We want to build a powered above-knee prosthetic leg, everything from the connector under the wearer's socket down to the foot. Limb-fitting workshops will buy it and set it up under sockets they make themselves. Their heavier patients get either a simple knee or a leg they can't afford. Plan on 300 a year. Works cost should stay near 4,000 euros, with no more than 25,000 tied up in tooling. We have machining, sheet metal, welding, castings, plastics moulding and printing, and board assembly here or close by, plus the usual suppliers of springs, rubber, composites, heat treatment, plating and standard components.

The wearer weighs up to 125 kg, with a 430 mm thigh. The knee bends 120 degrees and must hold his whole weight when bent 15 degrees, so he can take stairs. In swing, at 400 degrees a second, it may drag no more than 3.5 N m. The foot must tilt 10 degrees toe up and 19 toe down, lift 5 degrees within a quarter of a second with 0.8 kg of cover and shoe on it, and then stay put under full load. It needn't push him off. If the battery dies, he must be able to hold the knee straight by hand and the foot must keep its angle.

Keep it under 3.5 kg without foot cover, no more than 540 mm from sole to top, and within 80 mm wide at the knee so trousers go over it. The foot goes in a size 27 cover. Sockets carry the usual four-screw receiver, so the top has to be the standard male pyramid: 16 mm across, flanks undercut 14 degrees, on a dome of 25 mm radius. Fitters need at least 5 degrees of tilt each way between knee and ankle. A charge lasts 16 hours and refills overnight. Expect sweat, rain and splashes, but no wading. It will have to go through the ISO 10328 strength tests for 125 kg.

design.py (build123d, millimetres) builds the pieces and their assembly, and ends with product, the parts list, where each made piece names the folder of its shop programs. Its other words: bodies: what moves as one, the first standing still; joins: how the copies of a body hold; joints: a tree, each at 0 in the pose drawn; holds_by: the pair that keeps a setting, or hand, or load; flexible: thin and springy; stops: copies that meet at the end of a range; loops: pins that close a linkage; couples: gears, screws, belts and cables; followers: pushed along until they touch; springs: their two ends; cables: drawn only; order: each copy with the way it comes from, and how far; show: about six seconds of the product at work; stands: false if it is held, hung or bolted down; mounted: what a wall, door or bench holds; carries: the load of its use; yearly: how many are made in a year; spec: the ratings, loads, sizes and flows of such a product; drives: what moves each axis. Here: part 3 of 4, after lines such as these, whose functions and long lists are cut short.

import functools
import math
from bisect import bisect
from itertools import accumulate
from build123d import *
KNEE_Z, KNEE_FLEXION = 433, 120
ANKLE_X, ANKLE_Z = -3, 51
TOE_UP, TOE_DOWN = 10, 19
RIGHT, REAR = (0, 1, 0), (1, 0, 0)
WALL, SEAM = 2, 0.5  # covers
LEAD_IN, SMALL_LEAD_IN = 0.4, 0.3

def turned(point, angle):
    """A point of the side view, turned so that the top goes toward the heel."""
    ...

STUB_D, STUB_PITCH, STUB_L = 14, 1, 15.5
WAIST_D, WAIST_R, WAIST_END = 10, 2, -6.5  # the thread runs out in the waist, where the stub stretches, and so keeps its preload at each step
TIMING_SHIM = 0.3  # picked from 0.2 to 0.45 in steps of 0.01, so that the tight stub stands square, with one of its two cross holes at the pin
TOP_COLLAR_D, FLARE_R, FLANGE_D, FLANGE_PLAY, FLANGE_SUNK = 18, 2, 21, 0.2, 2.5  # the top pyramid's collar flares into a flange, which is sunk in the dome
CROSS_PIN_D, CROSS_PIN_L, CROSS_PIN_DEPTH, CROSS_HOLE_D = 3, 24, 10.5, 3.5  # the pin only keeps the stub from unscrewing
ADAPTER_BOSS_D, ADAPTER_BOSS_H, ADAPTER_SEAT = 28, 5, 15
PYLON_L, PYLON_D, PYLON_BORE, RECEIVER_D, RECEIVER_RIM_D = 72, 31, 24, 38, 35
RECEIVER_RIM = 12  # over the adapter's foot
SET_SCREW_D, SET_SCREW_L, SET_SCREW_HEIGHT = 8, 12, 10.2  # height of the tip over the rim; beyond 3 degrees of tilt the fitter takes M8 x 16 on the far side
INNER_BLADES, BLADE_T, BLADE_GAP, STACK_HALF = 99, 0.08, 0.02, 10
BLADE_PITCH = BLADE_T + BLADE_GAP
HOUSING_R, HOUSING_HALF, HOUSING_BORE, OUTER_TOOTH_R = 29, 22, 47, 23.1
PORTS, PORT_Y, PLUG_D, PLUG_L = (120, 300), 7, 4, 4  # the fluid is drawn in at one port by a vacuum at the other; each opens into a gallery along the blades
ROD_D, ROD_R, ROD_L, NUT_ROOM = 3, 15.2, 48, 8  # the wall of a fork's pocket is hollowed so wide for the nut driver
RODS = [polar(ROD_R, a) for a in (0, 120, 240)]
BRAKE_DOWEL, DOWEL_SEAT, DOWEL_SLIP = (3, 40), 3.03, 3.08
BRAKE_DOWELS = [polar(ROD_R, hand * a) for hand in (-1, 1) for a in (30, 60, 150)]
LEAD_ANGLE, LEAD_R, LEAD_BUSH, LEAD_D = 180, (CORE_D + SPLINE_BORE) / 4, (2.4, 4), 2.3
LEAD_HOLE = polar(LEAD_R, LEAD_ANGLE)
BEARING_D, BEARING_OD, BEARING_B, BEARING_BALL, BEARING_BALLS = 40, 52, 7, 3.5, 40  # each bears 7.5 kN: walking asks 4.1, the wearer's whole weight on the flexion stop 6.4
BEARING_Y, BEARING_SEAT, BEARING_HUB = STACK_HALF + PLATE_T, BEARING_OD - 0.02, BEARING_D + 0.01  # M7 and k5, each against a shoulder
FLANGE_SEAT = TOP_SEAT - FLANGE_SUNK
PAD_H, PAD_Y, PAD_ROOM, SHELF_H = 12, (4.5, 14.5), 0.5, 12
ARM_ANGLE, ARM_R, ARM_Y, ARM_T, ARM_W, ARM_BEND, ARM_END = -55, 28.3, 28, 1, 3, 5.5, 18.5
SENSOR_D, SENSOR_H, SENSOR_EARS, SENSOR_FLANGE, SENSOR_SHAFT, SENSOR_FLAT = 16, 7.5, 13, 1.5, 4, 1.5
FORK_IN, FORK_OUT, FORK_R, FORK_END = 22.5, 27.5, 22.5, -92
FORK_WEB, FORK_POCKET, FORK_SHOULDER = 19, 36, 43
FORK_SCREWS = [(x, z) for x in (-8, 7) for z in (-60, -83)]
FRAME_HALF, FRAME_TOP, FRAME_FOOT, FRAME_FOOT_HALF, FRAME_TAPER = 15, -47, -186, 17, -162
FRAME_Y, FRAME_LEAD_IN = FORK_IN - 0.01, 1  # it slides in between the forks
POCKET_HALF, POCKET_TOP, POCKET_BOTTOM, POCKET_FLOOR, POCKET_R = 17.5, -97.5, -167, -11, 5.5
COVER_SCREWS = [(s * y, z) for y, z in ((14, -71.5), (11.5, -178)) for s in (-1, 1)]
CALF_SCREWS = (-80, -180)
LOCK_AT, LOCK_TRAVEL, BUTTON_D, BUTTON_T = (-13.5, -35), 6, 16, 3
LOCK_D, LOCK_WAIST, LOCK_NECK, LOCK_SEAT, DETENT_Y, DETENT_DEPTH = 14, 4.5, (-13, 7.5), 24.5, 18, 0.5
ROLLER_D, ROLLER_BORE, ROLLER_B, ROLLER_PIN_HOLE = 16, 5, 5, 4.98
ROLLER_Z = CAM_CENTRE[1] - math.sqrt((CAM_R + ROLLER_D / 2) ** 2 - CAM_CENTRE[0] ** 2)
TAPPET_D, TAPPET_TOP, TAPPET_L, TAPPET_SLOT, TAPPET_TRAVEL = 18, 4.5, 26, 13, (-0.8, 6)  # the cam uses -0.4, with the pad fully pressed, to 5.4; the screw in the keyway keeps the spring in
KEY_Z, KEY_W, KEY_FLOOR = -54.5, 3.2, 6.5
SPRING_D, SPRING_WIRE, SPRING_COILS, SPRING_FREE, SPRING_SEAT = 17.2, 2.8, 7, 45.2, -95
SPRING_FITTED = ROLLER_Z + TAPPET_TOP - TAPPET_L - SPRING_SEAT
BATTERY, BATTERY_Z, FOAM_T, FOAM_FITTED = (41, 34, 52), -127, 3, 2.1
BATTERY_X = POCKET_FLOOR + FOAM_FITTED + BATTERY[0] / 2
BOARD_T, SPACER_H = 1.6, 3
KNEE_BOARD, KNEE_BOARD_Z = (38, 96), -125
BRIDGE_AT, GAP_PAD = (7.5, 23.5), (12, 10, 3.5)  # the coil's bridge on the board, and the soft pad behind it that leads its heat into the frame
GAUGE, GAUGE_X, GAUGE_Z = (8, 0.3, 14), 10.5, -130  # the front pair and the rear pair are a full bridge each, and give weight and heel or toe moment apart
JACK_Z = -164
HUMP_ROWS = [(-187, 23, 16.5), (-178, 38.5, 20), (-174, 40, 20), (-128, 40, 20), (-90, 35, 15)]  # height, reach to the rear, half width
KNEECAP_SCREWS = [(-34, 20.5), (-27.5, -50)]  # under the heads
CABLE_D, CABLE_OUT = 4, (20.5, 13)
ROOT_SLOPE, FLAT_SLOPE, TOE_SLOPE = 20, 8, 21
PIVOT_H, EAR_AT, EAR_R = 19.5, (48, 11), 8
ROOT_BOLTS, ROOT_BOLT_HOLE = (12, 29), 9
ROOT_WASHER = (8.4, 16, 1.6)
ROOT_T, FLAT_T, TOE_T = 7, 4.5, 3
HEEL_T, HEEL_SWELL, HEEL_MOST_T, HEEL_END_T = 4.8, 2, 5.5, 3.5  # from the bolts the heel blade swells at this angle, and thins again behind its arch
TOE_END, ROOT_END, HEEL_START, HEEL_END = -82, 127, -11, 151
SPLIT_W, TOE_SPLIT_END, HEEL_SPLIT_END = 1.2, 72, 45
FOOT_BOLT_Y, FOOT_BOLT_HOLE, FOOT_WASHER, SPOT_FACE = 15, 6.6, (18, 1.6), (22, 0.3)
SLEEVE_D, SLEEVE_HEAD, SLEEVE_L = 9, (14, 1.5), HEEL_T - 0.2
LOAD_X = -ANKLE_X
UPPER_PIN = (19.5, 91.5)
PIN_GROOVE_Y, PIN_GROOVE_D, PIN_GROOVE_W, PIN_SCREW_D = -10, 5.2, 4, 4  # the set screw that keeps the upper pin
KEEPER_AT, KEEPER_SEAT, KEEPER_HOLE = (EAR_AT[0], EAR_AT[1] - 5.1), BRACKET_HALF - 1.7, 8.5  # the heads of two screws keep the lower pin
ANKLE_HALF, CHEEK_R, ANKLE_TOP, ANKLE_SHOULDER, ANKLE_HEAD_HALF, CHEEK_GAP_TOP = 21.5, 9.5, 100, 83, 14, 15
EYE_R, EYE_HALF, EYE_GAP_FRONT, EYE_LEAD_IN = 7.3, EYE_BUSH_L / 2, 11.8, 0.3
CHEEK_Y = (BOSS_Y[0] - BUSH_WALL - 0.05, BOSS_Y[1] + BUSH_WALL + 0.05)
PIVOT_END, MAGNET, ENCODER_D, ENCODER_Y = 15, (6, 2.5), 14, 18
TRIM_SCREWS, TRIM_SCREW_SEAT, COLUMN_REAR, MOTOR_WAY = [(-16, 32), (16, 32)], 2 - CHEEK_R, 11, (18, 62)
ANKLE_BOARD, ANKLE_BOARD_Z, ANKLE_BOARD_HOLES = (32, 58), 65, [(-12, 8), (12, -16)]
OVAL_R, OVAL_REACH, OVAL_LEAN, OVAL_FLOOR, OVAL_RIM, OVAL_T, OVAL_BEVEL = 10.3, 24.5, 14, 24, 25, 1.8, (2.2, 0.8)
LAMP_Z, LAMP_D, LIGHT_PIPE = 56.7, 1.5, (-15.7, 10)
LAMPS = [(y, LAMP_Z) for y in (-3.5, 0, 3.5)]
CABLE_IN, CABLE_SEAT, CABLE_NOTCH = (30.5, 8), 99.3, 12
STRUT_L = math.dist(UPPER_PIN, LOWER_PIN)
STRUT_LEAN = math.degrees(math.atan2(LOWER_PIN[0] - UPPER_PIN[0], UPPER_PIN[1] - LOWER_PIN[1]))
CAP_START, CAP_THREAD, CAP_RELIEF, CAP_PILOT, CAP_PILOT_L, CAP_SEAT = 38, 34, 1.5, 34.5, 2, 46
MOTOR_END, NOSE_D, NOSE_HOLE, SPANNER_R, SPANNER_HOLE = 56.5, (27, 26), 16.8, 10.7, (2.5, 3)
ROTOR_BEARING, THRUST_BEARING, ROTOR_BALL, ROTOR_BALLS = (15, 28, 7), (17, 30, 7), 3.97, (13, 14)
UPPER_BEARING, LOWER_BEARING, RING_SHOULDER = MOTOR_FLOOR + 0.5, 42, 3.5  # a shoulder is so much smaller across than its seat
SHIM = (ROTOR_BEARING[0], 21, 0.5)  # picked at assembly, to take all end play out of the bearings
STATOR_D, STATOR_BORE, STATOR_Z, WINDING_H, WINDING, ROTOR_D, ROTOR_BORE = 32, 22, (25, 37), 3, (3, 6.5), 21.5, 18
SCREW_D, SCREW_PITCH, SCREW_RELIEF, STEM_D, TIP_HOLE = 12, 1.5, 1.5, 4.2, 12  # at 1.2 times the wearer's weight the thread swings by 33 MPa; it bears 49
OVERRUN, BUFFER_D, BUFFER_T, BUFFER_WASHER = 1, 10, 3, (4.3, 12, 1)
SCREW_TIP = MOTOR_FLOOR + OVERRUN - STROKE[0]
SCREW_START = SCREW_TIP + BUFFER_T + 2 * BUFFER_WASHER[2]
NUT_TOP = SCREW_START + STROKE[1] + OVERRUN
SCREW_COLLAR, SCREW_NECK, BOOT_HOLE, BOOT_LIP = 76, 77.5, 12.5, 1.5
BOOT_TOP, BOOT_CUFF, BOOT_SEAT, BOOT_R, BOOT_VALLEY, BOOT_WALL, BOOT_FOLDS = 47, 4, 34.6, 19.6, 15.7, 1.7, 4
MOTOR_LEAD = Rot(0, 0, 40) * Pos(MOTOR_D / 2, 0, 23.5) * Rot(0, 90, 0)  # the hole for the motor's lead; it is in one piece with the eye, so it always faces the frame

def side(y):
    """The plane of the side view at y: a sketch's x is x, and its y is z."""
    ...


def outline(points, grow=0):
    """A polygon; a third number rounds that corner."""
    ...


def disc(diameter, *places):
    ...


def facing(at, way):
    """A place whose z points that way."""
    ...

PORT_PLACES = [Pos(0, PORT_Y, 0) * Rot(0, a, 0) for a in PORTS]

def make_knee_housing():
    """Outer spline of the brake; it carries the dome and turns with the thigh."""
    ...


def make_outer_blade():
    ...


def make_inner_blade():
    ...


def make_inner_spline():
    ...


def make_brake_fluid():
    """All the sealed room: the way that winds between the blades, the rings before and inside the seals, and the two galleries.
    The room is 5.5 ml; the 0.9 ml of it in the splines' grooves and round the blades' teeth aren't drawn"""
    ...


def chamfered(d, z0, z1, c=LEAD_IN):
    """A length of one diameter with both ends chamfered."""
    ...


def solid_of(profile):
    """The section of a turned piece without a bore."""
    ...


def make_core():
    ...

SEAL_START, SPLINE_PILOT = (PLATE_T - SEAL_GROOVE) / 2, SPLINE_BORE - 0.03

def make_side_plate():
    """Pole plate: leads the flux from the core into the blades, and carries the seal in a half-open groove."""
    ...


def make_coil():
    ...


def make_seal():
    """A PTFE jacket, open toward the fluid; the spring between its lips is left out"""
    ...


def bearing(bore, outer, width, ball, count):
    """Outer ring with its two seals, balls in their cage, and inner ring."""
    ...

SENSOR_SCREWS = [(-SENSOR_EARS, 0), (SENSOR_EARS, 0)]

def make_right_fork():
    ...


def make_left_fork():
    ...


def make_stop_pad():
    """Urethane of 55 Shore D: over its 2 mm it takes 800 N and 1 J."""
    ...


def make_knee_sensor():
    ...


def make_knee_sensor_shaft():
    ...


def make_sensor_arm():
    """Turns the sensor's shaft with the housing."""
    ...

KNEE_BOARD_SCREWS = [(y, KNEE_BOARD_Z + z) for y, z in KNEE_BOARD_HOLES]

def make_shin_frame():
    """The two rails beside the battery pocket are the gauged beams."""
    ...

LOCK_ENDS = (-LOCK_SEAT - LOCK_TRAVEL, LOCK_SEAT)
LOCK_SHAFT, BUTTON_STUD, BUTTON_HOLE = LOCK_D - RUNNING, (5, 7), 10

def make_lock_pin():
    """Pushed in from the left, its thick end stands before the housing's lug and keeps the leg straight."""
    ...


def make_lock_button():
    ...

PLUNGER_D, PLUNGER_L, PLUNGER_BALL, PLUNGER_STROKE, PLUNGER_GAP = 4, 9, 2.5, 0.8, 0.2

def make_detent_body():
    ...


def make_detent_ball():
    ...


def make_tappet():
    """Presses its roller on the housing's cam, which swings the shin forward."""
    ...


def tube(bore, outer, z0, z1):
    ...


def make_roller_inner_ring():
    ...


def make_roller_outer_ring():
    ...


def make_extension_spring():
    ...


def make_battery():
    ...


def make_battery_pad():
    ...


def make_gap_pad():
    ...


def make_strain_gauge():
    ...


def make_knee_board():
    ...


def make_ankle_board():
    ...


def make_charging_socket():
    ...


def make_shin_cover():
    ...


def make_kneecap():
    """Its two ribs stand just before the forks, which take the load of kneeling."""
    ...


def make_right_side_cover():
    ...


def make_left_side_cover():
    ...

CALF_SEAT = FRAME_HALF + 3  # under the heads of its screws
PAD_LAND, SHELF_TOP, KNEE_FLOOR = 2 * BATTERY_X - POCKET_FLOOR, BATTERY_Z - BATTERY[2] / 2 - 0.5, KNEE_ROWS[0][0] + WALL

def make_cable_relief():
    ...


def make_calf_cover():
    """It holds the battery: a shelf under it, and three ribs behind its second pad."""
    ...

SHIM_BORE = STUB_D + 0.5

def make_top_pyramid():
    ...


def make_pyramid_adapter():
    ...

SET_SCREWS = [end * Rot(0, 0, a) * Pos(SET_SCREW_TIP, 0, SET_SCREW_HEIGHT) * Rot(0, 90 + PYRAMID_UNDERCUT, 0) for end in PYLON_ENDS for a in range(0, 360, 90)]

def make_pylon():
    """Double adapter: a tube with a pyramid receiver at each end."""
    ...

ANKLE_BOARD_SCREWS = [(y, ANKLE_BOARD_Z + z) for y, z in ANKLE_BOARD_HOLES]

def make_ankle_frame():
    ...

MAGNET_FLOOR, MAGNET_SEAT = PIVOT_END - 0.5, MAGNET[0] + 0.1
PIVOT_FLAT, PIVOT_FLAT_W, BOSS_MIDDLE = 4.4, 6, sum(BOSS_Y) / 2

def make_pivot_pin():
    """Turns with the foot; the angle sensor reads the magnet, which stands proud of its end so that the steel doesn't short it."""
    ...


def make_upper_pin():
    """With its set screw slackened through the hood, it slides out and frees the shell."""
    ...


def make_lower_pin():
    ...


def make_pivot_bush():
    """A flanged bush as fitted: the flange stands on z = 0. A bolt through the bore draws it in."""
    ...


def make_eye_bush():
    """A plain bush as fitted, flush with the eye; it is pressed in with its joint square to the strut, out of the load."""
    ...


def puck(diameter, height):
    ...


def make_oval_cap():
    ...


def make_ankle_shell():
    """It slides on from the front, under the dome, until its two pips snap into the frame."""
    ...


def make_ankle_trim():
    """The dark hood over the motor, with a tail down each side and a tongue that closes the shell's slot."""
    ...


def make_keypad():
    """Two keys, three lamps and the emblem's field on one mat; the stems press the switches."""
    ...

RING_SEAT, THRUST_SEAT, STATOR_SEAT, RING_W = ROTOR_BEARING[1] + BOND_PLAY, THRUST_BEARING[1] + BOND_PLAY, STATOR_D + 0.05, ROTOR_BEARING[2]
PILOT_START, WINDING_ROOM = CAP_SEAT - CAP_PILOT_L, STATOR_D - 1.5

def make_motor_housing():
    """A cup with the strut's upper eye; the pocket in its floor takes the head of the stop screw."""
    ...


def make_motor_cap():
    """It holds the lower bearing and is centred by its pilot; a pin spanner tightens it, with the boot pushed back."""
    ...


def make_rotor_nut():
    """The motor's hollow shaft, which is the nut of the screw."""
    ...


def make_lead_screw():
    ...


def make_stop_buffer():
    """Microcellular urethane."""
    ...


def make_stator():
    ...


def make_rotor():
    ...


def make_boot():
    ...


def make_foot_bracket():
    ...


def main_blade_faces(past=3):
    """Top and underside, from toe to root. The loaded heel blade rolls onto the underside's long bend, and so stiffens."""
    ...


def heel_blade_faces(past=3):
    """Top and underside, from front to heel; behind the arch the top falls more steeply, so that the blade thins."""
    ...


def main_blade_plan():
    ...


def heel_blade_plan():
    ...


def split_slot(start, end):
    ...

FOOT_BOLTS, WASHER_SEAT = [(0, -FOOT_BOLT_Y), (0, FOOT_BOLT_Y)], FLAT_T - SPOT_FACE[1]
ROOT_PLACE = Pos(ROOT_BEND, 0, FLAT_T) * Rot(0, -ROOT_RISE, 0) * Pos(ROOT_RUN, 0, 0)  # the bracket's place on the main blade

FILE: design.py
ROOT_BOLT_PLACES = [ROOT_PLACE * Pos(t, 0, -ROOT_T) * Rot(180, 0, 0) for t in ROOT_BOLTS]

def make_main_blade():
    top, under = main_blade_faces()
    with BuildPart() as blade:
        extrude(side(0) * outline(top + under[::-1]), 40, both=True)
        extrude(main_blade_plan(), 40, both=True, mode=Mode.INTERSECT)
        extrude(split_slot(TOE_END - 5, TOE_SPLIT_END), 40, both=True, mode=Mode.SUBTRACT)
        with Locations(*FOOT_BOLTS):
            Hole(FOOT_BOLT_HOLE / 2)
        extrude(Plane.XY.offset(WASHER_SEAT) * disc(SPOT_FACE[0], *FOOT_BOLTS), 2, mode=Mode.SUBTRACT)
        for place in ROOT_BOLT_PLACES:
            extrude(place * disc(ROOT_BOLT_HOLE), ROOT_T + 1, both=True, mode=Mode.SUBTRACT)
    return blade.part


def make_heel_blade():
    top, under = heel_blade_faces()
    with BuildPart() as blade:
        extrude(side(0) * outline(top + under[::-1]), 40, both=True)
        extrude(heel_blade_plan(), 40, both=True, mode=Mode.INTERSECT)
        extrude(split_slot(HEEL_SPLIT_END, HEEL_END + 5), 40, both=True, mode=Mode.SUBTRACT)
        with Locations(*FOOT_BOLTS):
            Hole(SLEEVE_D / 2)
        extrude(Plane.XY.offset(SLEEVE_HEAD[1] - HEEL_T) * disc(SLEEVE_HEAD[0] + 0.5, *FOOT_BOLTS), -HEEL_T, mode=Mode.SUBTRACT)
    return blade.part


SLEEVE_PROFILE = [(SLEEVE_HEAD[0] - 0.6, 0), (SLEEVE_HEAD[0], 0.3), (SLEEVE_HEAD[0], SLEEVE_HEAD[1]), (SLEEVE_D - 0.1, SLEEVE_HEAD[1]), (SLEEVE_D - 0.1, SLEEVE_L - LEAD_IN), (SLEEVE_D - 0.1 - 2 * LEAD_IN, SLEEVE_L)]


def make_sleeve_nut():
    with BuildPart() as nut:
        revolve(solid_of(SLEEVE_PROFILE), Axis.Z)
        Hole(3)
    return nut.part


# ================================================================ Standard fasteners
def hexagon(flats):
    with BuildSketch() as sketch:
        RegularPolygon(flats / 2, 6, major_radius=False)
    return sketch.sketch


def screw(d, length, head, key, top):
    """A screw with the given head section and a hexagon socket; the shank points to -z."""
    with BuildPart() as part:
        revolve(solid_of([(0.8 * d, -length), (d, 0.12 * d - length), *head]), Axis.Z)
        extrude(Plane.XY.offset(top) * hexagon(key), -0.4 * d, mode=Mode.SUBTRACT)
    return part.part


def cap_screw(d, length):
    head, key = {2.5: (4.5, 2), 3: (5.5, 2.5)}[d]
    return screw(d, length, [(d, 0), (head, 0), (head, 0.9 * d), (head - 0.2 * d, d)], key, d)


def button_screw(length, d=3):
    head, crown, key = {3: (5.7, 2.6, 2), 8: (14, 6.2, 5)}[d]
    return screw(d, length, [(d, 0), (head, 0), (head, 0.1 * d), (crown, 0.55 * d, -d)], key, 0.55 * d)


def countersunk_screw(d, length):
    return screw(d, length, [(d, -0.62 * d), (2.24 * d, 0)], 0.6 * d, 0)


def set_screw(d, length):
    return screw(d, length, [(d, -0.05 * d), (0.9 * d, 0)], d / 2, 0)


def tapping_screw(d, length):
    head, height = {2.2: (4.2, 1.8), 2.9: (5.5, 2.4)}[d]
    with BuildPart() as part:
        revolve(solid_of([(0.2 * d, -length), (d, 0.8 * d - length), (d, 0), (head, 0), (head, 0.55 * height), (0.66 * head, height)]), Axis.Z)
        with Locations((0, 0, height)):
            Box(d, 0.25 * d, d * 0.8, mode=Mode.SUBTRACT)
            Box(0.25 * d, d, d * 0.8, mode=Mode.SUBTRACT)
    return part.part


def hex_body(flats, height, bore=0, shank=None):
    with BuildPart() as part:
        extrude(hexagon(flats), height)
        revolve(solid_of([(flats, 0), (flats * 1.16, 0.05 * flats), (flats * 1.16, height - 0.05 * flats), (flats, height)]), Axis.Z, mode=Mode.INTERSECT)
        if bore:
            Hole(bore / 2)
        if shank:
            revolve(solid_of([(0.8 * shank[0], -shank[1]), (shank[0], 0.1 * shank[0] - shank[1]), (shank[0], 0)]), Axis.Z)
    return part.part


def dowel(d, length):
    with BuildPart() as part:
        revolve(solid_of(chamfered(d, 0, length, 0.1 * d)), Axis.Z)
    return part.part


def make_cross_pin():
    with BuildPart() as pin:
        revolve(solid_of(chamfered(CROSS_PIN_D, -CROSS_PIN_L / 2, CROSS_PIN_L / 2, 0.3)), Axis.Z)
        Hole(CROSS_PIN_D / 2 - 0.6)
        with Locations((0, -CROSS_PIN_D / 2)):
            Box(0.36, CROSS_PIN_D, CROSS_PIN_L, mode=Mode.SUBTRACT)
    return pin.part


def make_tie_rod_nut():
    with BuildPart() as nut:
        add(hex_body(5.5, 2.4))
        revolve(solid_of([(5.2, 2.4), (5.2, 3.6), (4.4, 4)]), Axis.Z)
        Hole(ROD_D / 2)
    return nut.part


def make_tie_rod():
    with BuildPart() as rod:
        revolve(solid_of(chamfered(ROD_D, -ROD_L, 0, 0.35)), Axis.Z)
    return rod.part


# ================================================================ Places
KNEE, ANKLE = Pos(0, 0, KNEE_Z), Pos(ANKLE_X, 0, ANKLE_Z)
STRUT = ANKLE * Pos(UPPER_PIN[0], 0, UPPER_PIN[1]) * Rot(0, 180 - STRUT_LEAN, 0)
BRACKET = ANKLE * Rot(0, -ROOT_SLOPE, 0) * Pos(0, 0, -PIVOT_H)
SOLE = BRACKET * ROOT_PLACE.inverse()
LOWER_ADAPTER, UPPER_ADAPTER = ANKLE * Pos(LOAD_X, 0, ANKLE_TOP), KNEE * Pos(0, 0, FRAME_FOOT) * Rot(180, 0, 0)
PYLON = LOWER_ADAPTER * Pos(0, 0, RECEIVER_RIM + PYLON_L / 2)
ADAPTERS = [UPPER_ADAPTER, LOWER_ADAPTER * Rot(0, 0, 90)]
HANDS = (-1, 1)  # left, right
DETENT_NOSE = LOCK_AT[0] - LOCK_D / 2 - PLUNGER_GAP
VIBRATOR = (-CHEEK_R, 0, 26)


def outward(hand, y, x=0, z=0):
    """A place at y whose z points to the left (-1) or the right (1), and whose y points up."""
    return Plane((x, y, z), x_dir=(-hand, 0, 0), z_dir=(0, hand, 0)).location


def forward(x, y=0, z=0):
    """A place whose z points toward the toe, and whose y points up."""
    return Plane((x, y, z), x_dir=(0, -1, 0), z_dir=(-1, 0, 0)).location


def rearward(x, y=0, z=0):
    return facing((x, y, z), REAR)


def at(place, *point):
    return [round(v, 3) for v in (place * Pos(*point)).position]


def way(place, *vector):
    return [round(a - b, 3) for a, b in zip(at(place, *vector), at(place, 0, 0, 0))]


if __name__ == "__main__":
    outer_blade, inner_blade, side_plate, seal, tie_rod = make_outer_blade(), make_inner_blade(), make_side_plate(), make_seal(), make_tie_rod()
    outer_ring, balls, inner_ring = bearing(BEARING_D, BEARING_OD, BEARING_B, BEARING_BALL, BEARING_BALLS)
    rotor_outer_ring, rotor_balls, rotor_inner_ring = bearing(*ROTOR_BEARING, ROTOR_BALL, ROTOR_BALLS[0])
    thrust_outer_ring, thrust_balls, thrust_inner_ring = bearing(*THRUST_BEARING, ROTOR_BALL, ROTOR_BALLS[1])
    adapter, button, gauge, oval_cap = make_pyramid_adapter(), make_lock_button(), make_strain_gauge(), make_oval_cap()
    brake_dowel, plug, adapter_shim = dowel(*BRAKE_DOWEL), set_screw(PLUG_D, PLUG_L), tube(SHIM_BORE, ADAPTER_BOSS_D, 0, TIMING_SHIM)
    pivot_bush, eye_bush, sleeve_nut, light_pipe = make_pivot_bush(), make_eye_bush(), make_sleeve_nut(), puck(LAMP_D, LIGHT_PIPE[1])
    rod_nut, sensor_screw, fork_screw, board_screw, spacer = make_tie_rod_nut(), cap_screw(2.5, 5), countersunk_screw(5, 14), button_screw(10), tube(3.2, 6, 0, SPACER_H)
    cover_screw, insert, calf_screw, kneecap_screw = cap_screw(3, 35), tube(3, 4, -4, 0), cap_screw(3, 8), tapping_screw(2.2, 6.5)
    alignment_screw, keeper, trim_screw = set_screw(SET_SCREW_D, SET_SCREW_L), button_screw(6), tapping_screw(2.9, 25)
    cross_pin, battery_pad, cable_relief = make_cross_pin(), make_battery_pad(), make_cable_relief()
    cross_pin_places = [KNEE * rearward(0, 0, FLANGE_SEAT - CROSS_PIN_DEPTH), *(place * rearward(0, 0, -CROSS_PIN_DEPTH) for place in ADAPTERS)]
    root_bolt, foot_bolt, foot_washer = button_screw(20, 8), hex_body(10, 4, shank=(6, 10)), tube(6.4, FOOT_WASHER[0], 0, FOOT_WASHER[1])
    root_washer = tube(*ROOT_WASHER[:2], 0, ROOT_WASHER[2])
    board_feet = [KNEE * forward(-FRAME_HALF, *p) for p in KNEE_BOARD_SCREWS] + [ANKLE * forward(-CHEEK_R, *p) for p in ANKLE_BOARD_SCREWS]
    sensor_place = KNEE * outward(1, FORK_WEB)
    arm_turn = Rot(0, 0, 90 + ARM_ANGLE)
    assembly = Compound(children=[
        KNEE * make_knee_housing(),  # Knee housing-1
        KNEE * Pos(0, 0, FLANGE_SEAT) * make_top_pyramid(),  # Top pyramid-1
        KNEE * Pos(0, 0, FLANGE_SEAT) * tube(SHIM_BORE, FLANGE_D, 0, TIMING_SHIM),  # Top shim-1
        *[KNEE * outward(1, (2 * k - INNER_BLADES) * BLADE_PITCH - BLADE_T / 2) * outer_blade for k in range(INNER_BLADES + 1)],  # Outer blade
        *[KNEE * outward(1, (2 * k + 1 - INNER_BLADES) * BLADE_PITCH - BLADE_T / 2) * inner_blade for k in range(INNER_BLADES)],  # Inner blade
        KNEE * outward(1, 0) * make_inner_spline(),  # Inner spline-1
        KNEE * outward(1, 0) * make_core(),  # Core-1
        KNEE * outward(1, 0) * make_coil(),  # Brake coil-1
        *[KNEE * outward(h, h * STACK_HALF) * side_plate for h in HANDS],  # Side plate
        *[KNEE * outward(h, h * (STACK_HALF + SEAL_START)) * seal for h in HANDS],  # Brake seal
        KNEE * outward(-1, 0) * make_brake_fluid(),  # Brake fluid-1
        *[KNEE * place * Pos(0, 0, HOUSING_R - 0.1) * plug for place in PORT_PLACES],  # Fill plug
        KNEE * outward(-1, -STACK_HALF, *LEAD_HOLE) * tube(*LEAD_BUSH, 0, FORK_WEB - STACK_HALF + 1),  # Coil lead bush-1
        *[KNEE * outward(h, h * BEARING_Y) * outer_ring for h in HANDS],  # Knee bearing outer ring
        *[KNEE * outward(h, h * BEARING_Y) * balls for h in HANDS],  # Knee bearing balls
        *[KNEE * outward(h, h * BEARING_Y) * inner_ring for h in HANDS],  # Knee bearing inner ring
        KNEE * make_left_fork(),  # Left fork-1
        KNEE * make_right_fork(),  # Right fork-1
        *[KNEE * outward(1, ROD_L / 2, *p) * tie_rod for p in RODS],  # Tie rod
        *[KNEE * outward(h, h * FORK_WEB, *p) * rod_nut for h in HANDS for p in RODS],  # Tie rod nut
        *[KNEE * outward(1, -BRAKE_DOWEL[1] / 2, *p) * brake_dowel for p in BRAKE_DOWELS],  # Brake dowel
        KNEE * outward(-1, PAD_Y[1]) * make_stop_pad(),  # Stop pad-1
        sensor_place * make_knee_sensor(),  # Knee sensor-1
        sensor_place * arm_turn * make_knee_sensor_shaft(),  # Knee sensor shaft-1
        *[sensor_place * Pos(*p, SENSOR_FLANGE) * sensor_screw for p in SENSOR_SCREWS],  # Sensor screw
        KNEE * outward(1, ARM_Y) * arm_turn * make_sensor_arm(),  # Sensor arm-1
        KNEE * outward(1, 0, *LOCK_AT) * make_lock_pin(),  # Lock pin-1
        *[KNEE * outward(h, y, *LOCK_AT) * button for h, y in zip(HANDS, LOCK_ENDS)],  # Lock button
        KNEE * rearward(DETENT_NOSE, DETENT_Y, LOCK_AT[1]) * make_detent_body(),  # Detent body-1
        KNEE * rearward(LOCK_AT[0] - LOCK_SHAFT / 2 + DETENT_DEPTH - PLUNGER_STROKE, DETENT_Y, LOCK_AT[1]) * make_detent_ball(),  # Detent ball-1
        KNEE * make_shin_frame(),  # Shin frame-1
        *[KNEE * outward(h, h * FORK_OUT, *p) * fork_screw for h in HANDS for p in FORK_SCREWS],  # Fork screw
        KNEE * Pos(0, 0, ROLLER_Z) * make_tappet(),  # Tappet-1
        KNEE * outward(1, -6, 0, ROLLER_Z) * dowel(ROLLER_BORE, 12),  # Roller pin-1
        KNEE * outward(1, -ROLLER_B / 2, 0, ROLLER_Z) * make_roller_inner_ring(),  # Roller inner ring-1
        KNEE * outward(1, -ROLLER_B / 2, 0, ROLLER_Z) * make_roller_outer_ring(),  # Roller outer ring-1
        KNEE * Pos(0, 0, SPRING_SEAT) * make_extension_spring(),  # Extension spring-1
        KNEE * rearward(FRAME_HALF, 0, KEY_Z) * cap_screw(3, 8),  # Tappet screw-1
        *[KNEE * Pos(x, h * (FRAME_Y + GAUGE[1] / 2), GAUGE_Z) * gauge for h in HANDS for x in (-GAUGE_X, GAUGE_X)],  # Strain gauge
        *[KNEE * forward(x, 0, BATTERY_Z) * battery_pad for x in (POCKET_FLOOR + FOAM_T, PAD_LAND)],  # Battery pad
        KNEE * Pos(BATTERY_X, 0, BATTERY_Z) * make_battery(),  # Battery-1
        KNEE * forward(-FRAME_HALF - SPACER_H, 0, KNEE_BOARD_Z) * make_knee_board(),  # Knee board-1
        KNEE * forward(-FRAME_HALF, 0, KNEE_BOARD_Z) * Pos(*BRIDGE_AT) * make_gap_pad(),  # Gap pad-1
        ANKLE * forward(-CHEEK_R - SPACER_H, 0, ANKLE_BOARD_Z) * make_ankle_board(),  # Ankle board-1
        *[place * spacer for place in board_feet],  # Board spacer
        *[place * Pos(0, 0, SPACER_H + BOARD_T) * board_screw for place in board_feet],  # Board screw
        KNEE * make_shin_cover(),  # Shin cover-1
        *[KNEE * rearward(-FRAME_HALF, *p) * insert for p in COVER_SCREWS],  # Cover insert
        *[KNEE * rearward(FRAME_HALF, *p) * cover_screw for p in COVER_SCREWS],  # Cover screw
        KNEE * make_kneecap(),  # Kneecap-1
        *[KNEE * rearward(x, 0, z) * kneecap_screw for x, z in KNEECAP_SCREWS],  # Kneecap screw
        KNEE * make_left_side_cover(),  # Left side cover-1
        KNEE * make_right_side_cover(),  # Right side cover-1
        KNEE * make_calf_cover(),  # Calf cover-1
        *[KNEE * rearward(CALF_SEAT, 0, z) * calf_screw for z in CALF_SCREWS],  # Calf screw
        KNEE * rearward(HUMP_ROWS[2][1], 0, JACK_Z) * make_charging_socket(),  # Charging socket-1
        KNEE * forward(HUMP_ROWS[2][1] - WALL, 0, JACK_Z) * hex_body(11, 2, 8),  # Socket nut-1
        KNEE * Pos(*CABLE_OUT, KNEE_FLOOR) * Rot(180, 0, 0) * cable_relief,  # Cable relief-1
        ANKLE * Pos(*CABLE_IN, CABLE_SEAT) * cable_relief,  # Cable relief-2
        *[place * adapter for place in ADAPTERS],  # Pyramid adapter
        *[place * adapter_shim for place in ADAPTERS],  # Adapter shim
        *[place * cross_pin for place in cross_pin_places],  # Cross pin
        PYLON * make_pylon(),  # Pylon-1
        *[PYLON * place * Pos(0, 0, SET_SCREW_L) * alignment_screw for place in SET_SCREWS],  # Alignment screw
        ANKLE * make_ankle_frame(),  # Ankle frame-1
        *[ANKLE * outward(-h, y) * pivot_bush for h, y in zip(HANDS, CHEEK_Y)],  # Pivot bush
        ANKLE * outward(1, 0) * Rot(0, 0, 180 - ROOT_SLOPE) * make_pivot_pin(),  # Pivot pin-1
        ANKLE * outward(1, MAGNET_FLOOR) * puck(*MAGNET),  # Pivot magnet-1
        ANKLE * outward(1, ENCODER_Y) * puck(ENCODER_D, 3),  # Ankle sensor-1
        ANKLE * forward(*VIBRATOR) * puck(8, 2.7),  # Vibrator-1
        ANKLE * outward(1, 0, *UPPER_PIN) * make_upper_pin(),  # Upper pin-1
        ANKLE * rearward(UPPER_PIN[0] + PIN_GROOVE_D / 2 + 5, PIN_GROOVE_Y, UPPER_PIN[1]) * set_screw(PIN_SCREW_D, 5),  # Pin screw-1
        ANKLE * make_ankle_shell(),  # Ankle shell-1
        *[ANKLE * outward(h, h * OVAL_FLOOR) * Rot(0, 0, h * OVAL_LEAN) * oval_cap for h in HANDS],  # Oval cap
        ANKLE * make_ankle_trim(),  # Ankle trim-1
        *[ANKLE * forward(TRIM_SCREW_SEAT, *p) * trim_screw for p in TRIM_SCREWS],  # Trim screw
        ANKLE * make_keypad(),  # Keypad-1
        *[ANKLE * forward(LIGHT_PIPE[0], *p) * light_pipe for p in LAMPS],  # Light pipe
        STRUT * make_motor_cap(),  # Motor cap-1
        STRUT * make_motor_housing(),  # Motor housing-1
        STRUT * MOTOR_LEAD * tube(*LEAD_BUSH, -3, 0),  # Motor lead bush-1
        STRUT * make_stator(),  # Motor stator-1
        STRUT * make_rotor(),  # Motor rotor-1
        STRUT * make_rotor_nut(),  # Rotor nut-1
        STRUT * Pos(0, 0, UPPER_BEARING + RING_W) * tube(*SHIM[:2], 0, SHIM[2]),  # Rotor shim-1
        STRUT * Pos(0, 0, UPPER_BEARING) * rotor_outer_ring,  # Rotor bearing outer ring-1
        STRUT * Pos(0, 0, UPPER_BEARING) * rotor_balls,  # Rotor bearing balls-1
        STRUT * Pos(0, 0, UPPER_BEARING) * rotor_inner_ring,  # Rotor bearing inner ring-1
        STRUT * Pos(0, 0, LOWER_BEARING) * thrust_outer_ring,  # Thrust bearing outer ring-1
        STRUT * Pos(0, 0, LOWER_BEARING) * thrust_balls,  # Thrust bearing balls-1
        STRUT * Pos(0, 0, LOWER_BEARING) * thrust_inner_ring,  # Thrust bearing inner ring-1
        STRUT * make_lead_screw(),  # Lead screw-1
        STRUT * Pos(0, 0, SCREW_START - BUFFER_WASHER[2]) * tube(*BUFFER_WASHER[:2], 0, BUFFER_WASHER[2]),  # Slip washer-1
        STRUT * Pos(0, 0, SCREW_TIP + BUFFER_WASHER[2]) * make_stop_buffer(),  # Stop buffer-1
        STRUT * Pos(0, 0, SCREW_TIP) * tube(*BUFFER_WASHER[:2], 0, BUFFER_WASHER[2]),  # Stop washer-1
        STRUT * Pos(0, 0, SCREW_TIP) * Rot(180, 0, 0) * button_screw(10),  # Stop screw-1
        *[STRUT * outward(1, -EYE_HALF, 0, z) * eye_bush for z in (0, STRUT_L)],  # Eye bush
        STRUT * make_boot(),  # Boot-1
        BRACKET * make_foot_bracket(),  # Foot bracket-1
        BRACKET * outward(1, 0, *EAR_AT) * make_lower_pin(),  # Lower pin-1
        *[BRACKET * outward(h, h * KEEPER_SEAT, *KEEPER_AT) * keeper for h in HANDS],  # Keeper screw
        BRACKET * Pos(0, BOSS_MIDDLE, PIVOT_H - PIVOT_FLAT - 10) * Rot(180, 0, 0) * set_screw(5, 10),  # Pivot screw-1
        SOLE * make_main_blade(),  # Main blade-1
        *[SOLE * place * root_washer for place in ROOT_BOLT_PLACES],  # Root washer
        *[SOLE * place * Pos(0, 0, ROOT_WASHER[2]) * root_bolt for place in ROOT_BOLT_PLACES],  # Root bolt
        SOLE * make_heel_blade(),  # Heel blade-1
        *[SOLE * Pos(*p, -HEEL_T) * sleeve_nut for p in FOOT_BOLTS],  # Sleeve nut
        *[SOLE * Pos(*p, WASHER_SEAT) * foot_washer for p in FOOT_BOLTS],  # Foot washer
        *[SOLE * Pos(*p, WASHER_SEAT + FOOT_WASHER[1]) * foot_bolt for p in FOOT_BOLTS],  # Foot bolt
    ])


# ================================================================ The product
def made(name, material, finish, **more):
    return {name: {"folder": name.lower().replace(" ", "_"), "material": material, "finish": finish, **more}}


def unit(name, material, **parts):
    """The parts of one bought unit, each with its grams and finish."""
    return {part.replace("_", " "): {"bought": name, "material": material, "grams": grams, "finish": finish} for part, (grams, finish) in parts.items()}


def thread(male, d, pitch, start, end):
    return {"male": male, "d": d, "pitch": pitch, "from": list(start), "to": list(end)}


def each(name, count, first=1):
    return [f"{name}-{k}" for k in range(first, first + count)]


def one(names):
    return [f"{name}-1" for name in names.split(", ")]


def put(copies, source=None, travel=None, **more):
    step = {"put": [copies] if isinstance(copies, str) else copies, **more}
    return {**step, "from": list(source), "travel": travel} if source else step


def group(name, *steps):
    return {"group": name, "steps": list(steps)}


def cable(d, *runs):
    """A cable through runs of (body, place, points)."""
    stations = [(body, Vector(at(place, *p))) for body, place, points in runs for p in points]
    heading = lambda k: ((stations[min(k + 1, len(stations) - 1)][1] - stations[k][1]).normalized() if k + 1 < len(stations) else Vector()) + ((stations[k][1] - stations[k - 1][1]).normalized() if k else Vector())
    return {"d": d, "finish": "black rubber", "through": [[body, list(p), [round(v, 3) for v in heading(k).normalized()]] for k, (body, p) in enumerate(stations)]}


UP, DOWN, LEFT, AHEAD = (0, 0, 1), (0, 0, -1), (0, -1, 0), (-1, 0, 0)
SIDES = (LEFT, RIGHT)
STRUT_UP, STRUT_DOWN, SOLE_UP, SOLE_DOWN, ROOT_DOWN = way(STRUT, *DOWN), way(STRUT, *UP), way(SOLE, *UP), way(SOLE, *DOWN), way(BRACKET, *DOWN)
ALLOY, STAINLESS, HARD_STAINLESS = "aluminium 7075-T6", "stainless steel 303", "stainless steel 420"
STRUT_STEEL = "alloy steel 42CrMo4"  # from bar that is sold quenched and tempered, 1000 MPa
POLISHED = "polished nickel"
GREY, DARK, BLACK = "#77787b paint", "#55565f paint", "black anodised"
POLE_STEEL = "cold-heading steel C10C"
STUB = (STUB_D, STUB_PITCH)
KNEE_BEARING = [[f"Knee bearing {part}-{k}" for part in ("outer ring", "balls", "inner ring")] for k in (1, 2)]
ROTOR_BEARINGS = [[f"{name} bearing {part}-1" for part in ("outer ring", "balls", "inner ring")] for name in ("Rotor", "Thrust")]
FORKS, SIDE_COVERS = one("Left fork, Right fork"), one("Left side cover, Right side cover")
STACK = [f"{'Inner' if k % 2 else 'Outer'} blade-{k // 2 + 1}" for k in range(2 * INNER_BLADES + 1)]
LEVER = abs(turned(UPPER_PIN, STRUT_LEAN)[0])  # of the strut about the pivot; 4 % less with the toe up
MOTOR_TORQUE, MOTOR_RPM, SCREW_EFFICIENCY = 0.06, 1250, 0.22  # the screw locks itself, and holds the wearer without current
ANKLE_TORQUE = MOTOR_TORQUE * 2 * math.pi * SCREW_EFFICIENCY / SCREW_PITCH * 0.96 * LEVER
WEARER_N = 125 * 9.81
# The link cable round the pylon: angle from the rear toward the right, radius, height
COILS = [(33, 24.3, 236), (36, 24.5, 226), (55, 24, 216.5), (95, 25, 214), (134, 26.5, 213), (180, 28, 211), (227, 28.5, 209), (270, 26, 207), (314, 23, 205), (360, 20.5, 204), (407, 20.5, 203),
         (450, 23, 201), (494, 25.5, 198.5), (540, 24, 195), (587, 21.5, 191), (630, 21, 185.5), (674, 22, 179.5), (706, 22.5, 175), (730, 26, 167)]

product = {
    "name": "Above-knee prosthesis with a magnetorheological knee and a motor ankle",
    "yearly": 300,
    "pieces": {
        **made("Knee housing", ALLOY, BLACK, threads=[thread(False, *STUB, (0, 0, FLANGE_SEAT), (0, 0, FLANGE_SEAT - STUB_L - 1))]),
        **made("Top pyramid", HARD_STAINLESS, POLISHED, threads=[thread(True, *STUB, (0, 0, -STUB_L), (0, 0, WAIST_END))]),  # the pyramids are tempered to 34 HRC, and then their threads are rolled
        **made("Outer blade", "spring steel", "steel"),
        **made("Inner blade", "spring steel", "steel"),
        **made("Inner spline", STAINLESS, "stainless steel"),
        **made("Core", POLE_STEEL, "steel"),
        **made("Side plate", POLE_STEEL, "steel"),
        **made("Left fork", ALLOY, "aluminium"),
        **made("Right fork", ALLOY, "aluminium"),
        **made("Stop pad", "TPU", "black rubber"),
        **made("Sensor arm", "stainless steel 304", "stainless steel"),

        **made("Lock pin", HARD_STAINLESS, "ground steel", threads=[thread(False, 5, 0.8, (0, 0, z), (0, 0, z + 8.5 * s)) for z, s in zip(LOCK_ENDS, (1, -1))]),  # tempered to 34 HRC
        **made("Lock button", "aluminium 6061-T6", GREY, threads=[thread(True, 5, 0.8, (0, 0, -BUTTON_STUD[1]), (0, 0, -1.6))]),
        **made("Shin frame", ALLOY, "aluminium", threads=[thread(False, *STUB, (0, 0, FRAME_FOOT), (0, 0, FRAME_FOOT + STUB_L + 2))]),
        **made("Tappet", "phosphor bronze", "bronze"),
        **made("Extension spring", "spring steel", "zinc steel"),  # wire EN 10270-1 DH, shot-peened
        **made("Battery pad", "foam", "black foam"),
        **made("Knee board", "FR4", "green plastic"),
        **made("Ankle board", "FR4", "green plastic"),
        **made("Shin cover", "PA12", GREY),
        **made("Kneecap", "PA12", "#85868c paint"),
        **made("Left side cover", "PA12", GREY),
        **made("Right side cover", "PA12", GREY),
        **made("Calf cover", "PA12", GREY),
        **made("Pyramid adapter", HARD_STAINLESS, POLISHED, threads=[thread(True, *STUB, (0, 0, -STUB_L), (0, 0, WAIST_END))]),
        **made("Pylon", HARD_STAINLESS, POLISHED),
        **made("Ankle frame", ALLOY, "aluminium", threads=[thread(False, *STUB, (LOAD_X, 0, ANKLE_TOP), (LOAD_X, 0, ANKLE_TOP - STUB_L - 1))]),
        **made("Pivot pin", HARD_STAINLESS, "ground steel"),
        **made("Upper pin", HARD_STAINLESS, "ground steel"),
        **made("Lower pin", HARD_STAINLESS, "ground steel"),
        **made("Ankle shell", "PA12", "#cfcec8 paint"),
        **made("Oval cap", "PA12", DARK),
        **made("Ankle trim", "PA12", DARK),
        **made("Keypad", "rubber EPDM", "#3e3f47 plastic"),
        **made("Motor cap", STAINLESS, "blackened steel", threads=[thread(True, CAP_THREAD, 1, (0, 0, CAP_START), (0, 0, PILOT_START - CAP_RELIEF))]),
        **made("Motor housing", STRUT_STEEL, "black zinc steel", threads=[thread(False, CAP_THREAD, 1, (0, 0, PILOT_START), (0, 0, STATOR_Z[1] + CAP_RELIEF))]),
        **made("Rotor nut", "phosphor bronze", "bronze", threads=[thread(False, SCREW_D, SCREW_PITCH, (0, 0, NUT_TOP), (0, 0, MOTOR_END))]),
        **made("Lead screw", STRUT_STEEL, "nickel", threads=[thread(True, SCREW_D, SCREW_PITCH, (0, 0, SCREW_START), (0, 0, SCREW_COLLAR - 2 * SCREW_RELIEF))]),
        **made("Boot", "rubber EPDM", "black rubber"),
        **made("Foot bracket", ALLOY, BLACK),
        **made("Sleeve nut", STAINLESS, "stainless steel"),
        **made("Stop buffer", "foam", "#d9c48a foam"),
        # The foot is sold as a module, by size and by the wearer's weight; its leaves come cured, cut and drilled.
        **unit("low-profile carbon foot, split toe, size 27, for 125 kg: main blade", "carbon fibre and epoxy", Main_blade=(93, "#1d1d1f plastic")),
        **unit("low-profile carbon foot, split toe, size 27, for 125 kg: heel blade", "carbon fibre and epoxy", Heel_blade=(66, "#1d1d1f plastic")),
        **unit("brake coil, 305 turns of 0.355 mm copper, layer-wound, potted, 3.8 ohm 2.7 A", "copper", Brake_coil=(20, "copper")),
        **unit("full-complement ball bearing 6808, 40 x 52 x 7, for pivots, 7.5 kN at rest, sealed 2RS", "bearing steel",
               Knee_bearing_outer_ring=(14.5, "ground steel"), Knee_bearing_inner_ring=(12.5, "ground steel"), Knee_bearing_balls=(7, "bright steel")),
        **unit("magnetorheological fluid, 32 % iron of 2 um by volume, 43 kPa at 0.85 T, 0.11 Pa s, 5.5 ml", "oil with iron powder", Brake_fluid=(17, "#2b2b2b plastic")),
        "Brake seal": {"bought": "spring-energised PTFE rotary lip seal 46 x 49.4 x 2.3, light spring", "material": "PTFE", "finish": "black plastic", "grams": 0.9, "flexible": True},  # both drag 0.3 N m
        **unit("timing shim 14.5 x 21 x 0.3", "stainless steel", Top_shim=(0.43, "stainless steel")),
        **unit("timing shim 14.5 x 28 x 0.3", "stainless steel", Adapter_shim=(1.07, "stainless steel")),
        **unit("rotary Hall angle sensor 16 mm, 360 degrees, 3.3 V", "PBT", Knee_sensor=(5, "black plastic"), Knee_sensor_shaft=(1.5, "stainless steel")),
        **unit("ball plunger M4 x 9, slot, steel, 4 to 9 N", "hardened steel", Detent_ball=(0.064, "hardened steel")),
        "Detent body": {"bought": "ball plunger M4 x 9, slot, steel, 4 to 9 N", "material": "mild steel", "finish": "blackened steel", "grams": 0.67, "threads": [thread(True, PLUNGER_D, 0.7, (0, 0, -PLUNGER_L), (0, 0, 0))]},
        **unit("foil strain gauge, T rosette as a half bridge, 1 kohm, encapsulated", "polyimide", Strain_gauge=(0.2, "#c98a2b plastic")),
        **unit("lithium-ion battery pack, four 103450 cells, 14.8 V 1.9 Ah, with protection and thermistor", "lithium-ion cells", Battery=(170, "#2a56a8 plastic")),
        **unit("thermal gap pad 12 x 10 x 3.5, soft, self-adhesive, 3 W/mK", "silicone", Gap_pad=(1.2, "#8fa3b5 rubber")),
        **unit("aluminium round spacer M3 x 3, plain, outside 6", "aluminium", Board_spacer=(0.16, "aluminium")),
        **unit("flanged composite bush 10 x 12 x 7, flange 18", "steel strip with bronze and PTFE lining", Pivot_bush=(3.2, "tin-plated steel")),
        **unit("wrapped composite bush 6 x 8 x 10", "steel strip with bronze and PTFE lining", Eye_bush=(1.65, "tin-plated steel")),
        **unit("magnetic angle sensor module 14 mm, potted, absolute 12 bit, 3.3 V", "epoxy", Ankle_sensor=(1, "black plastic")),
        **unit("silicone lead bush 2.4 x 4 x 10", "silicone", Coil_lead_bush=(0.1, "black rubber")),
        **unit("silicone lead bush 2.4 x 4 x 3", "silicone", Motor_lead_bush=(0.03, "black rubber")),
        **unit("light pipe 1.5 x 10, clear", "PC", Light_pipe=(0.02, "clear")),
        **unit("coin vibrator 8 x 2.7, 3 V 0.2 W", "steel", Vibrator=(0.8, "steel")),
        **unit("frameless stepper motor 32 x 12, bore 18, two phases of 5 ohm, 1 A, 0.06 N m", "electrical steel and copper", Motor_stator=(47, "copper"), Motor_rotor=(10, "nickel")),
        **unit("angular contact ball bearing 7902, 15 x 28 x 7, 25 degrees, sealed, 6.7 kN axial at rest", "bearing steel 100Cr6",
               Rotor_bearing_outer_ring=(7.6, "ground steel"), Rotor_bearing_balls=(3.6, "bright steel"), Rotor_bearing_inner_ring=(4.8, "ground steel")),
        **unit("angular contact ball bearing 7903, 17 x 30 x 7, 25 degrees, sealed, 7.4 kN axial at rest", "bearing steel 100Cr6",
               Thrust_bearing_outer_ring=(8.2, "ground steel"), Thrust_bearing_balls=(3.9, "bright steel"), Thrust_bearing_inner_ring=(5.4, "ground steel")),
        **unit("shim ring 15 x 21 x 0.5, steel, DIN 988", "steel strip, cold rolled", Rotor_shim=(0.67, "steel")),
        **unit("strain relief collar, moulded on the 4 mm link cable", "TPU", Cable_relief=(0.1, "black rubber")),
        "Cross pin": {"bought": "slotted spring pin ISO 8752 3 x 24, heavy duty, 6.32 kN", "material": "spring steel", "finish": "oiled spring steel", "grams": 0.796, "flexible": True},
        **unit("ptfe washer M4, 4.3 x 12 x 1", "PTFE", Slip_washer=(0.22, "white plastic")),
        **unit("large washer ISO 7093 M4 x 12", "stainless steel", Stop_washer=(0.78, "stainless steel")),
        **unit("large washer ISO 7093 M6 x 18", "stainless steel", Foot_washer=(2.8, "stainless steel")),
        **{name: {"bought": size} for name, size in {
            "Fill plug": "ISO4026 M4x4", "Tie rod nut": "ISO10511 M3", "Sensor screw": "ISO4762 M2.5x5", "Fork screw": "ISO10642 M5x14",
            "Roller pin": "ISO2338 5x12", "Roller inner ring": "BEARING 625", "Roller outer ring": "BEARING 625", "Tappet screw": "ISO4762 M3x8", "Board screw": "ISO7380 M3x10",
            "Cover insert": "INSERT M3x4", "Cover screw": "ISO4762 M3x35", "Kneecap screw": "TAPPING 2.2x6.5", "Calf screw": "ISO4762 M3x8", "Charging socket": "JACK 5.5x2.1",
            "Pivot magnet": "MAGNET 6x2.5", "Pin screw": "ISO4026 M4x5", "Keeper screw": "ISO7380 M3x6", "Trim screw": "TAPPING 2.9x25", "Pivot screw": "ISO4026 M5x10", "Stop screw": "ISO7380 M3x10"}.items()},
        "Alignment screw": {"bought": "ISO4026 M8x12", "finish": "zinc steel"},  # class 45H, tightened to 15 N m
        "Socket nut": {"bought": "panel nut M8 x 1", "material": "brass", "finish": "nickel", "grams": 0.9, "threads": [thread(False, 8, 1, (0, 0, 0), (0, 0, 2))]},
        **{name: {"bought": size, "finish": "stainless steel"} for name, size in {
            "Tie rod": "ROD M3x48", "Brake dowel": "ISO2338 3x40", "Root bolt": "ISO7380 M8x20", "Root washer": "ISO7089 M8", "Foot bolt": "ISO4017 M6x10"}.items()},  # A4: rods and dowels draw no flux
    },
    "bodies": {
        "thigh": [*one("Knee housing, Top pyramid, Top shim, Cross pin, Brake fluid, Sensor arm, Knee sensor shaft"), *each("Fill plug", 2), *STACK[::2], *each("Knee bearing outer ring", 2), *each("Knee bearing balls", 2)],
        "shin": [*one("Shin frame, Inner spline, Core, Brake coil, Coil lead bush, Stop pad, Knee sensor, Detent body, Extension spring, Tappet screw, Battery, Knee board, Gap pad, Shin cover, Kneecap, Calf cover, "
                      "Charging socket, Socket nut, Pylon, Ankle frame, Ankle board, Ankle sensor, Vibrator, Upper pin, Pin screw, Ankle shell, Ankle trim, Keypad"), *STACK[1::2], *FORKS, *SIDE_COVERS,
                 *(c for name in ("Side plate", "Brake seal", "Knee bearing inner ring", "Sensor screw", "Kneecap screw", "Calf screw", "Pyramid adapter", "Adapter shim",
                                  "Pivot bush", "Battery pad", "Cable relief", "Oval cap", "Trim screw") for c in each(name, 2)),
                 *each("Light pipe", 3), *each("Cross pin", 2, 2), *each("Tie rod", 3), *each("Tie rod nut", 6), *each("Fork screw", 8), *each("Board spacer", 6), *each("Board screw", 6), *each("Cover insert", 4), *each("Cover screw", 4),
                 *each("Alignment screw", 8), *each("Brake dowel", len(BRAKE_DOWELS)), *each("Strain gauge", 4)],
        "lock": ["Lock pin-1", *each("Lock button", 2)],
        "detent": ["Detent ball-1"],
        "tappet": one("Tappet, Roller pin, Roller inner ring"),
        "roller": ["Roller outer ring-1"],
        "foot": [*one("Foot bracket, Pivot pin, Pivot magnet, Pivot screw, Lower pin, Main blade, Heel blade"), *(c for name in ("Root bolt", "Root washer", "Sleeve nut", "Foot washer", "Foot bolt", "Keeper screw") for c in each(name, 2))],
        "motor": [*one("Motor cap, Motor housing, Motor lead bush, Motor stator"), *ROTOR_BEARINGS[0][:2], *ROTOR_BEARINGS[1][:2], "Eye bush-1"],
        "rotor": one("Rotor nut, Rotor shim, Motor rotor, Rotor bearing inner ring, Thrust bearing inner ring"),
        "screw": [*one("Lead screw, Slip washer, Stop buffer, Stop washer, Stop screw, Boot"), "Eye bush-2"],
    },
    # Every screw in metal, the pyramids, the motor's cap and the lock's buttons go in with thread lock, the two fill plugs with thread sealant.
    "joins": [
        *([plate, "Inner spline-1", "glue"] for plate in each("Side plate", 2)),  # flange sealant keeps the fluid from the rods' holes and the coil
        *([plate, "Core-1", "glue"] for plate in each("Side plate", 2)),
        *([pin, holder, "press"] for pin, holder in zip(each("Cross pin", 3), one("Knee housing, Shin frame, Ankle frame"))),
        ["Cable relief-1", "Calf cover-1", "press"], ["Cable relief-2", "Ankle trim-1", "press"], ["Ankle shell-1", "Ankle frame-1", "snap"],
        *([f"Knee bearing outer ring-{k}", "Knee housing-1", "press"] for k in (1, 2)),
        *([f"Knee bearing inner ring-{k}", fork_copy, "press"] for k, fork_copy in enumerate(FORKS, 1)),
        ["Stop pad-1", "Right fork-1", "glue"], *([c, "Inner spline-1", "glue"] for c in each("Brake dowel", len(BRAKE_DOWELS))),
        *([f"Brake seal-{k}", f"Side plate-{k}", "press"] for k in (1, 2)),
        *([cover, fork_copy, "snap"] for cover, fork_copy in zip(SIDE_COVERS, FORKS)),
        *([c, "Shin frame-1", "glue"] for c in ("Battery pad-1", "Gap pad-1", *each("Strain gauge", 4))),
        *([c, "Shin cover-1", "press"] for c in each("Cover insert", 4)),
        *([c, "Ankle frame-1", "press"] for c in each("Pivot bush", 2)),
        *([c, "Ankle frame-1", "glue"] for c in one("Ankle sensor, Vibrator")),
        *([c, "Ankle shell-1", "glue"] for c in ("Keypad-1", *each("Oval cap", 2))),
        ["Eye bush-1", "Motor housing-1", "press"], ["Eye bush-2", "Lead screw-1", "press"],
        ["Rotor bearing inner ring-1", "Rotor nut-1", "glue"], ["Thrust bearing inner ring-1", "Rotor nut-1", "press"],
        *([c, "Keypad-1", "press"] for c in each("Light pipe", 3)),
        ["Rotor bearing outer ring-1", "Motor housing-1", "glue"], ["Thrust bearing outer ring-1", "Motor cap-1", "glue"],
        *([c, "Heel blade-1", "glue"] for c in each("Sleeve nut", 2)),
        ["Brake coil-1", "Core-1", "glue"], ["Sensor arm-1", "Knee sensor shaft-1", "glue"], ["Battery pad-2", "Calf cover-1", "glue"],
        ["Roller pin-1", "Tappet-1", "press"], ["Roller inner ring-1", "Roller pin-1", "press"], ["Pivot magnet-1", "Pivot pin-1", "glue"],
        ["Coil lead bush-1", "Side plate-1", "glue"], ["Motor lead bush-1", "Motor housing-1", "glue"],
        ["Motor stator-1", "Motor housing-1", "glue"], ["Motor rotor-1", "Rotor nut-1", "glue"], ["Boot-1", "Lead screw-1", "snap"],
    ],
    "joints": [
        {"name": "knee", "type": "hinge", "on": "thigh", "moves": "shin", "at": [0, 0, KNEE_Z], "axis": LEFT, "range": [0, KNEE_FLEXION], "holds_by": "load"},  # the wearer swings it and the coil brakes it
        {"name": "ankle", "type": "hinge", "on": "shin", "moves": "foot", "at": [ANKLE_X, 0, ANKLE_Z], "axis": RIGHT, "range": [-TOE_DOWN, TOE_UP]},  # the buffer lies beyond it
        {"name": "strut", "type": "hinge", "on": "shin", "moves": "motor", "at": at(STRUT, 0, 0, 0), "axis": RIGHT},
        {"name": "stroke", "type": "slide", "on": "motor", "moves": "screw", "at": at(STRUT, 0, 0, LOWER_BEARING + RING_W / 2), "axis": STRUT_DOWN},
        {"name": "rotor", "type": "hinge", "on": "motor", "moves": "rotor", "at": at(STRUT, 0, 0, LOWER_BEARING + RING_W / 2), "axis": STRUT_DOWN},
        {"name": "tappet", "type": "slide", "on": "shin", "moves": "tappet", "at": at(KNEE, 0, 0, KEY_Z), "axis": DOWN, "range": list(TAPPET_TRAVEL)},
        {"name": "roller", "type": "hinge", "on": "tappet", "moves": "roller", "at": at(KNEE, 0, 0, ROLLER_Z), "axis": RIGHT},
        {"name": "lock", "type": "slide", "on": "shin", "moves": "lock", "at": at(KNEE, LOCK_AT[0], 0, LOCK_AT[1]), "axis": RIGHT, "range": [0, LOCK_TRAVEL], "holds_by": ["Detent ball-1", "Lock pin-1"]},
        {"name": "detent", "type": "slide", "on": "shin", "moves": "detent", "at": at(KNEE, DETENT_NOSE, DETENT_Y, LOCK_AT[1]), "axis": AHEAD, "range": [0, 0.7]},
    ],
    "stops": [
        {"joint": "knee", "at": 0, "between": ["Knee housing-1", "Stop pad-1"]},
        {"joint": "knee", "at": KNEE_FLEXION, "between": ["Knee housing-1", "Left fork-1"]},
        {"joint": "lock", "at": 0, "between": ["Lock button-2", "Right fork-1"]},
        {"joint": "lock", "at": LOCK_TRAVEL, "between": ["Lock button-1", "Left fork-1"]},
    ],
    "loops": [{"between": ["screw", "foot"], "at": at(STRUT, 0, 0, STRUT_L), "axis": RIGHT}],
    "couples": [{"follows": "rotor", "drive": "stroke", "ratio": -360 / SCREW_PITCH, "between": ["Rotor nut-1", "Lead screw-1"]}],
    "followers": [{"joint": "tappet", "between": ["Roller outer ring-1", "Knee housing-1"], "toward": -1}, {"joint": "detent", "between": ["Detent ball-1", "Lock pin-1"], "toward": -1}],
    "springs": [{"copy": "Extension spring-1", "from": ["shin", at(KNEE, 0, 0, SPRING_SEAT)], "to": ["tappet", at(KNEE, 0, 0, SPRING_SEAT + SPRING_FITTED)]},
                {"copy": "Boot-1", "from": ["motor", at(STRUT, 0, 0, BOOT_TOP)], "to": ["screw", at(STRUT, 0, 0, SCREW_NECK + BOOT_LIP)]}],  # a bellows, seated in a groove at each end, that only follows the stroke
    "drives": [{"joint": "ankle", "by": ["Motor stator-1", "Motor rotor-1"], "rated": round(0.6 * ANKLE_TORQUE, 1), "peak": round(ANKLE_TORQUE, 1),
                "speed": round(math.degrees(MOTOR_RPM / 60 * SCREW_PITCH / LEVER))}],
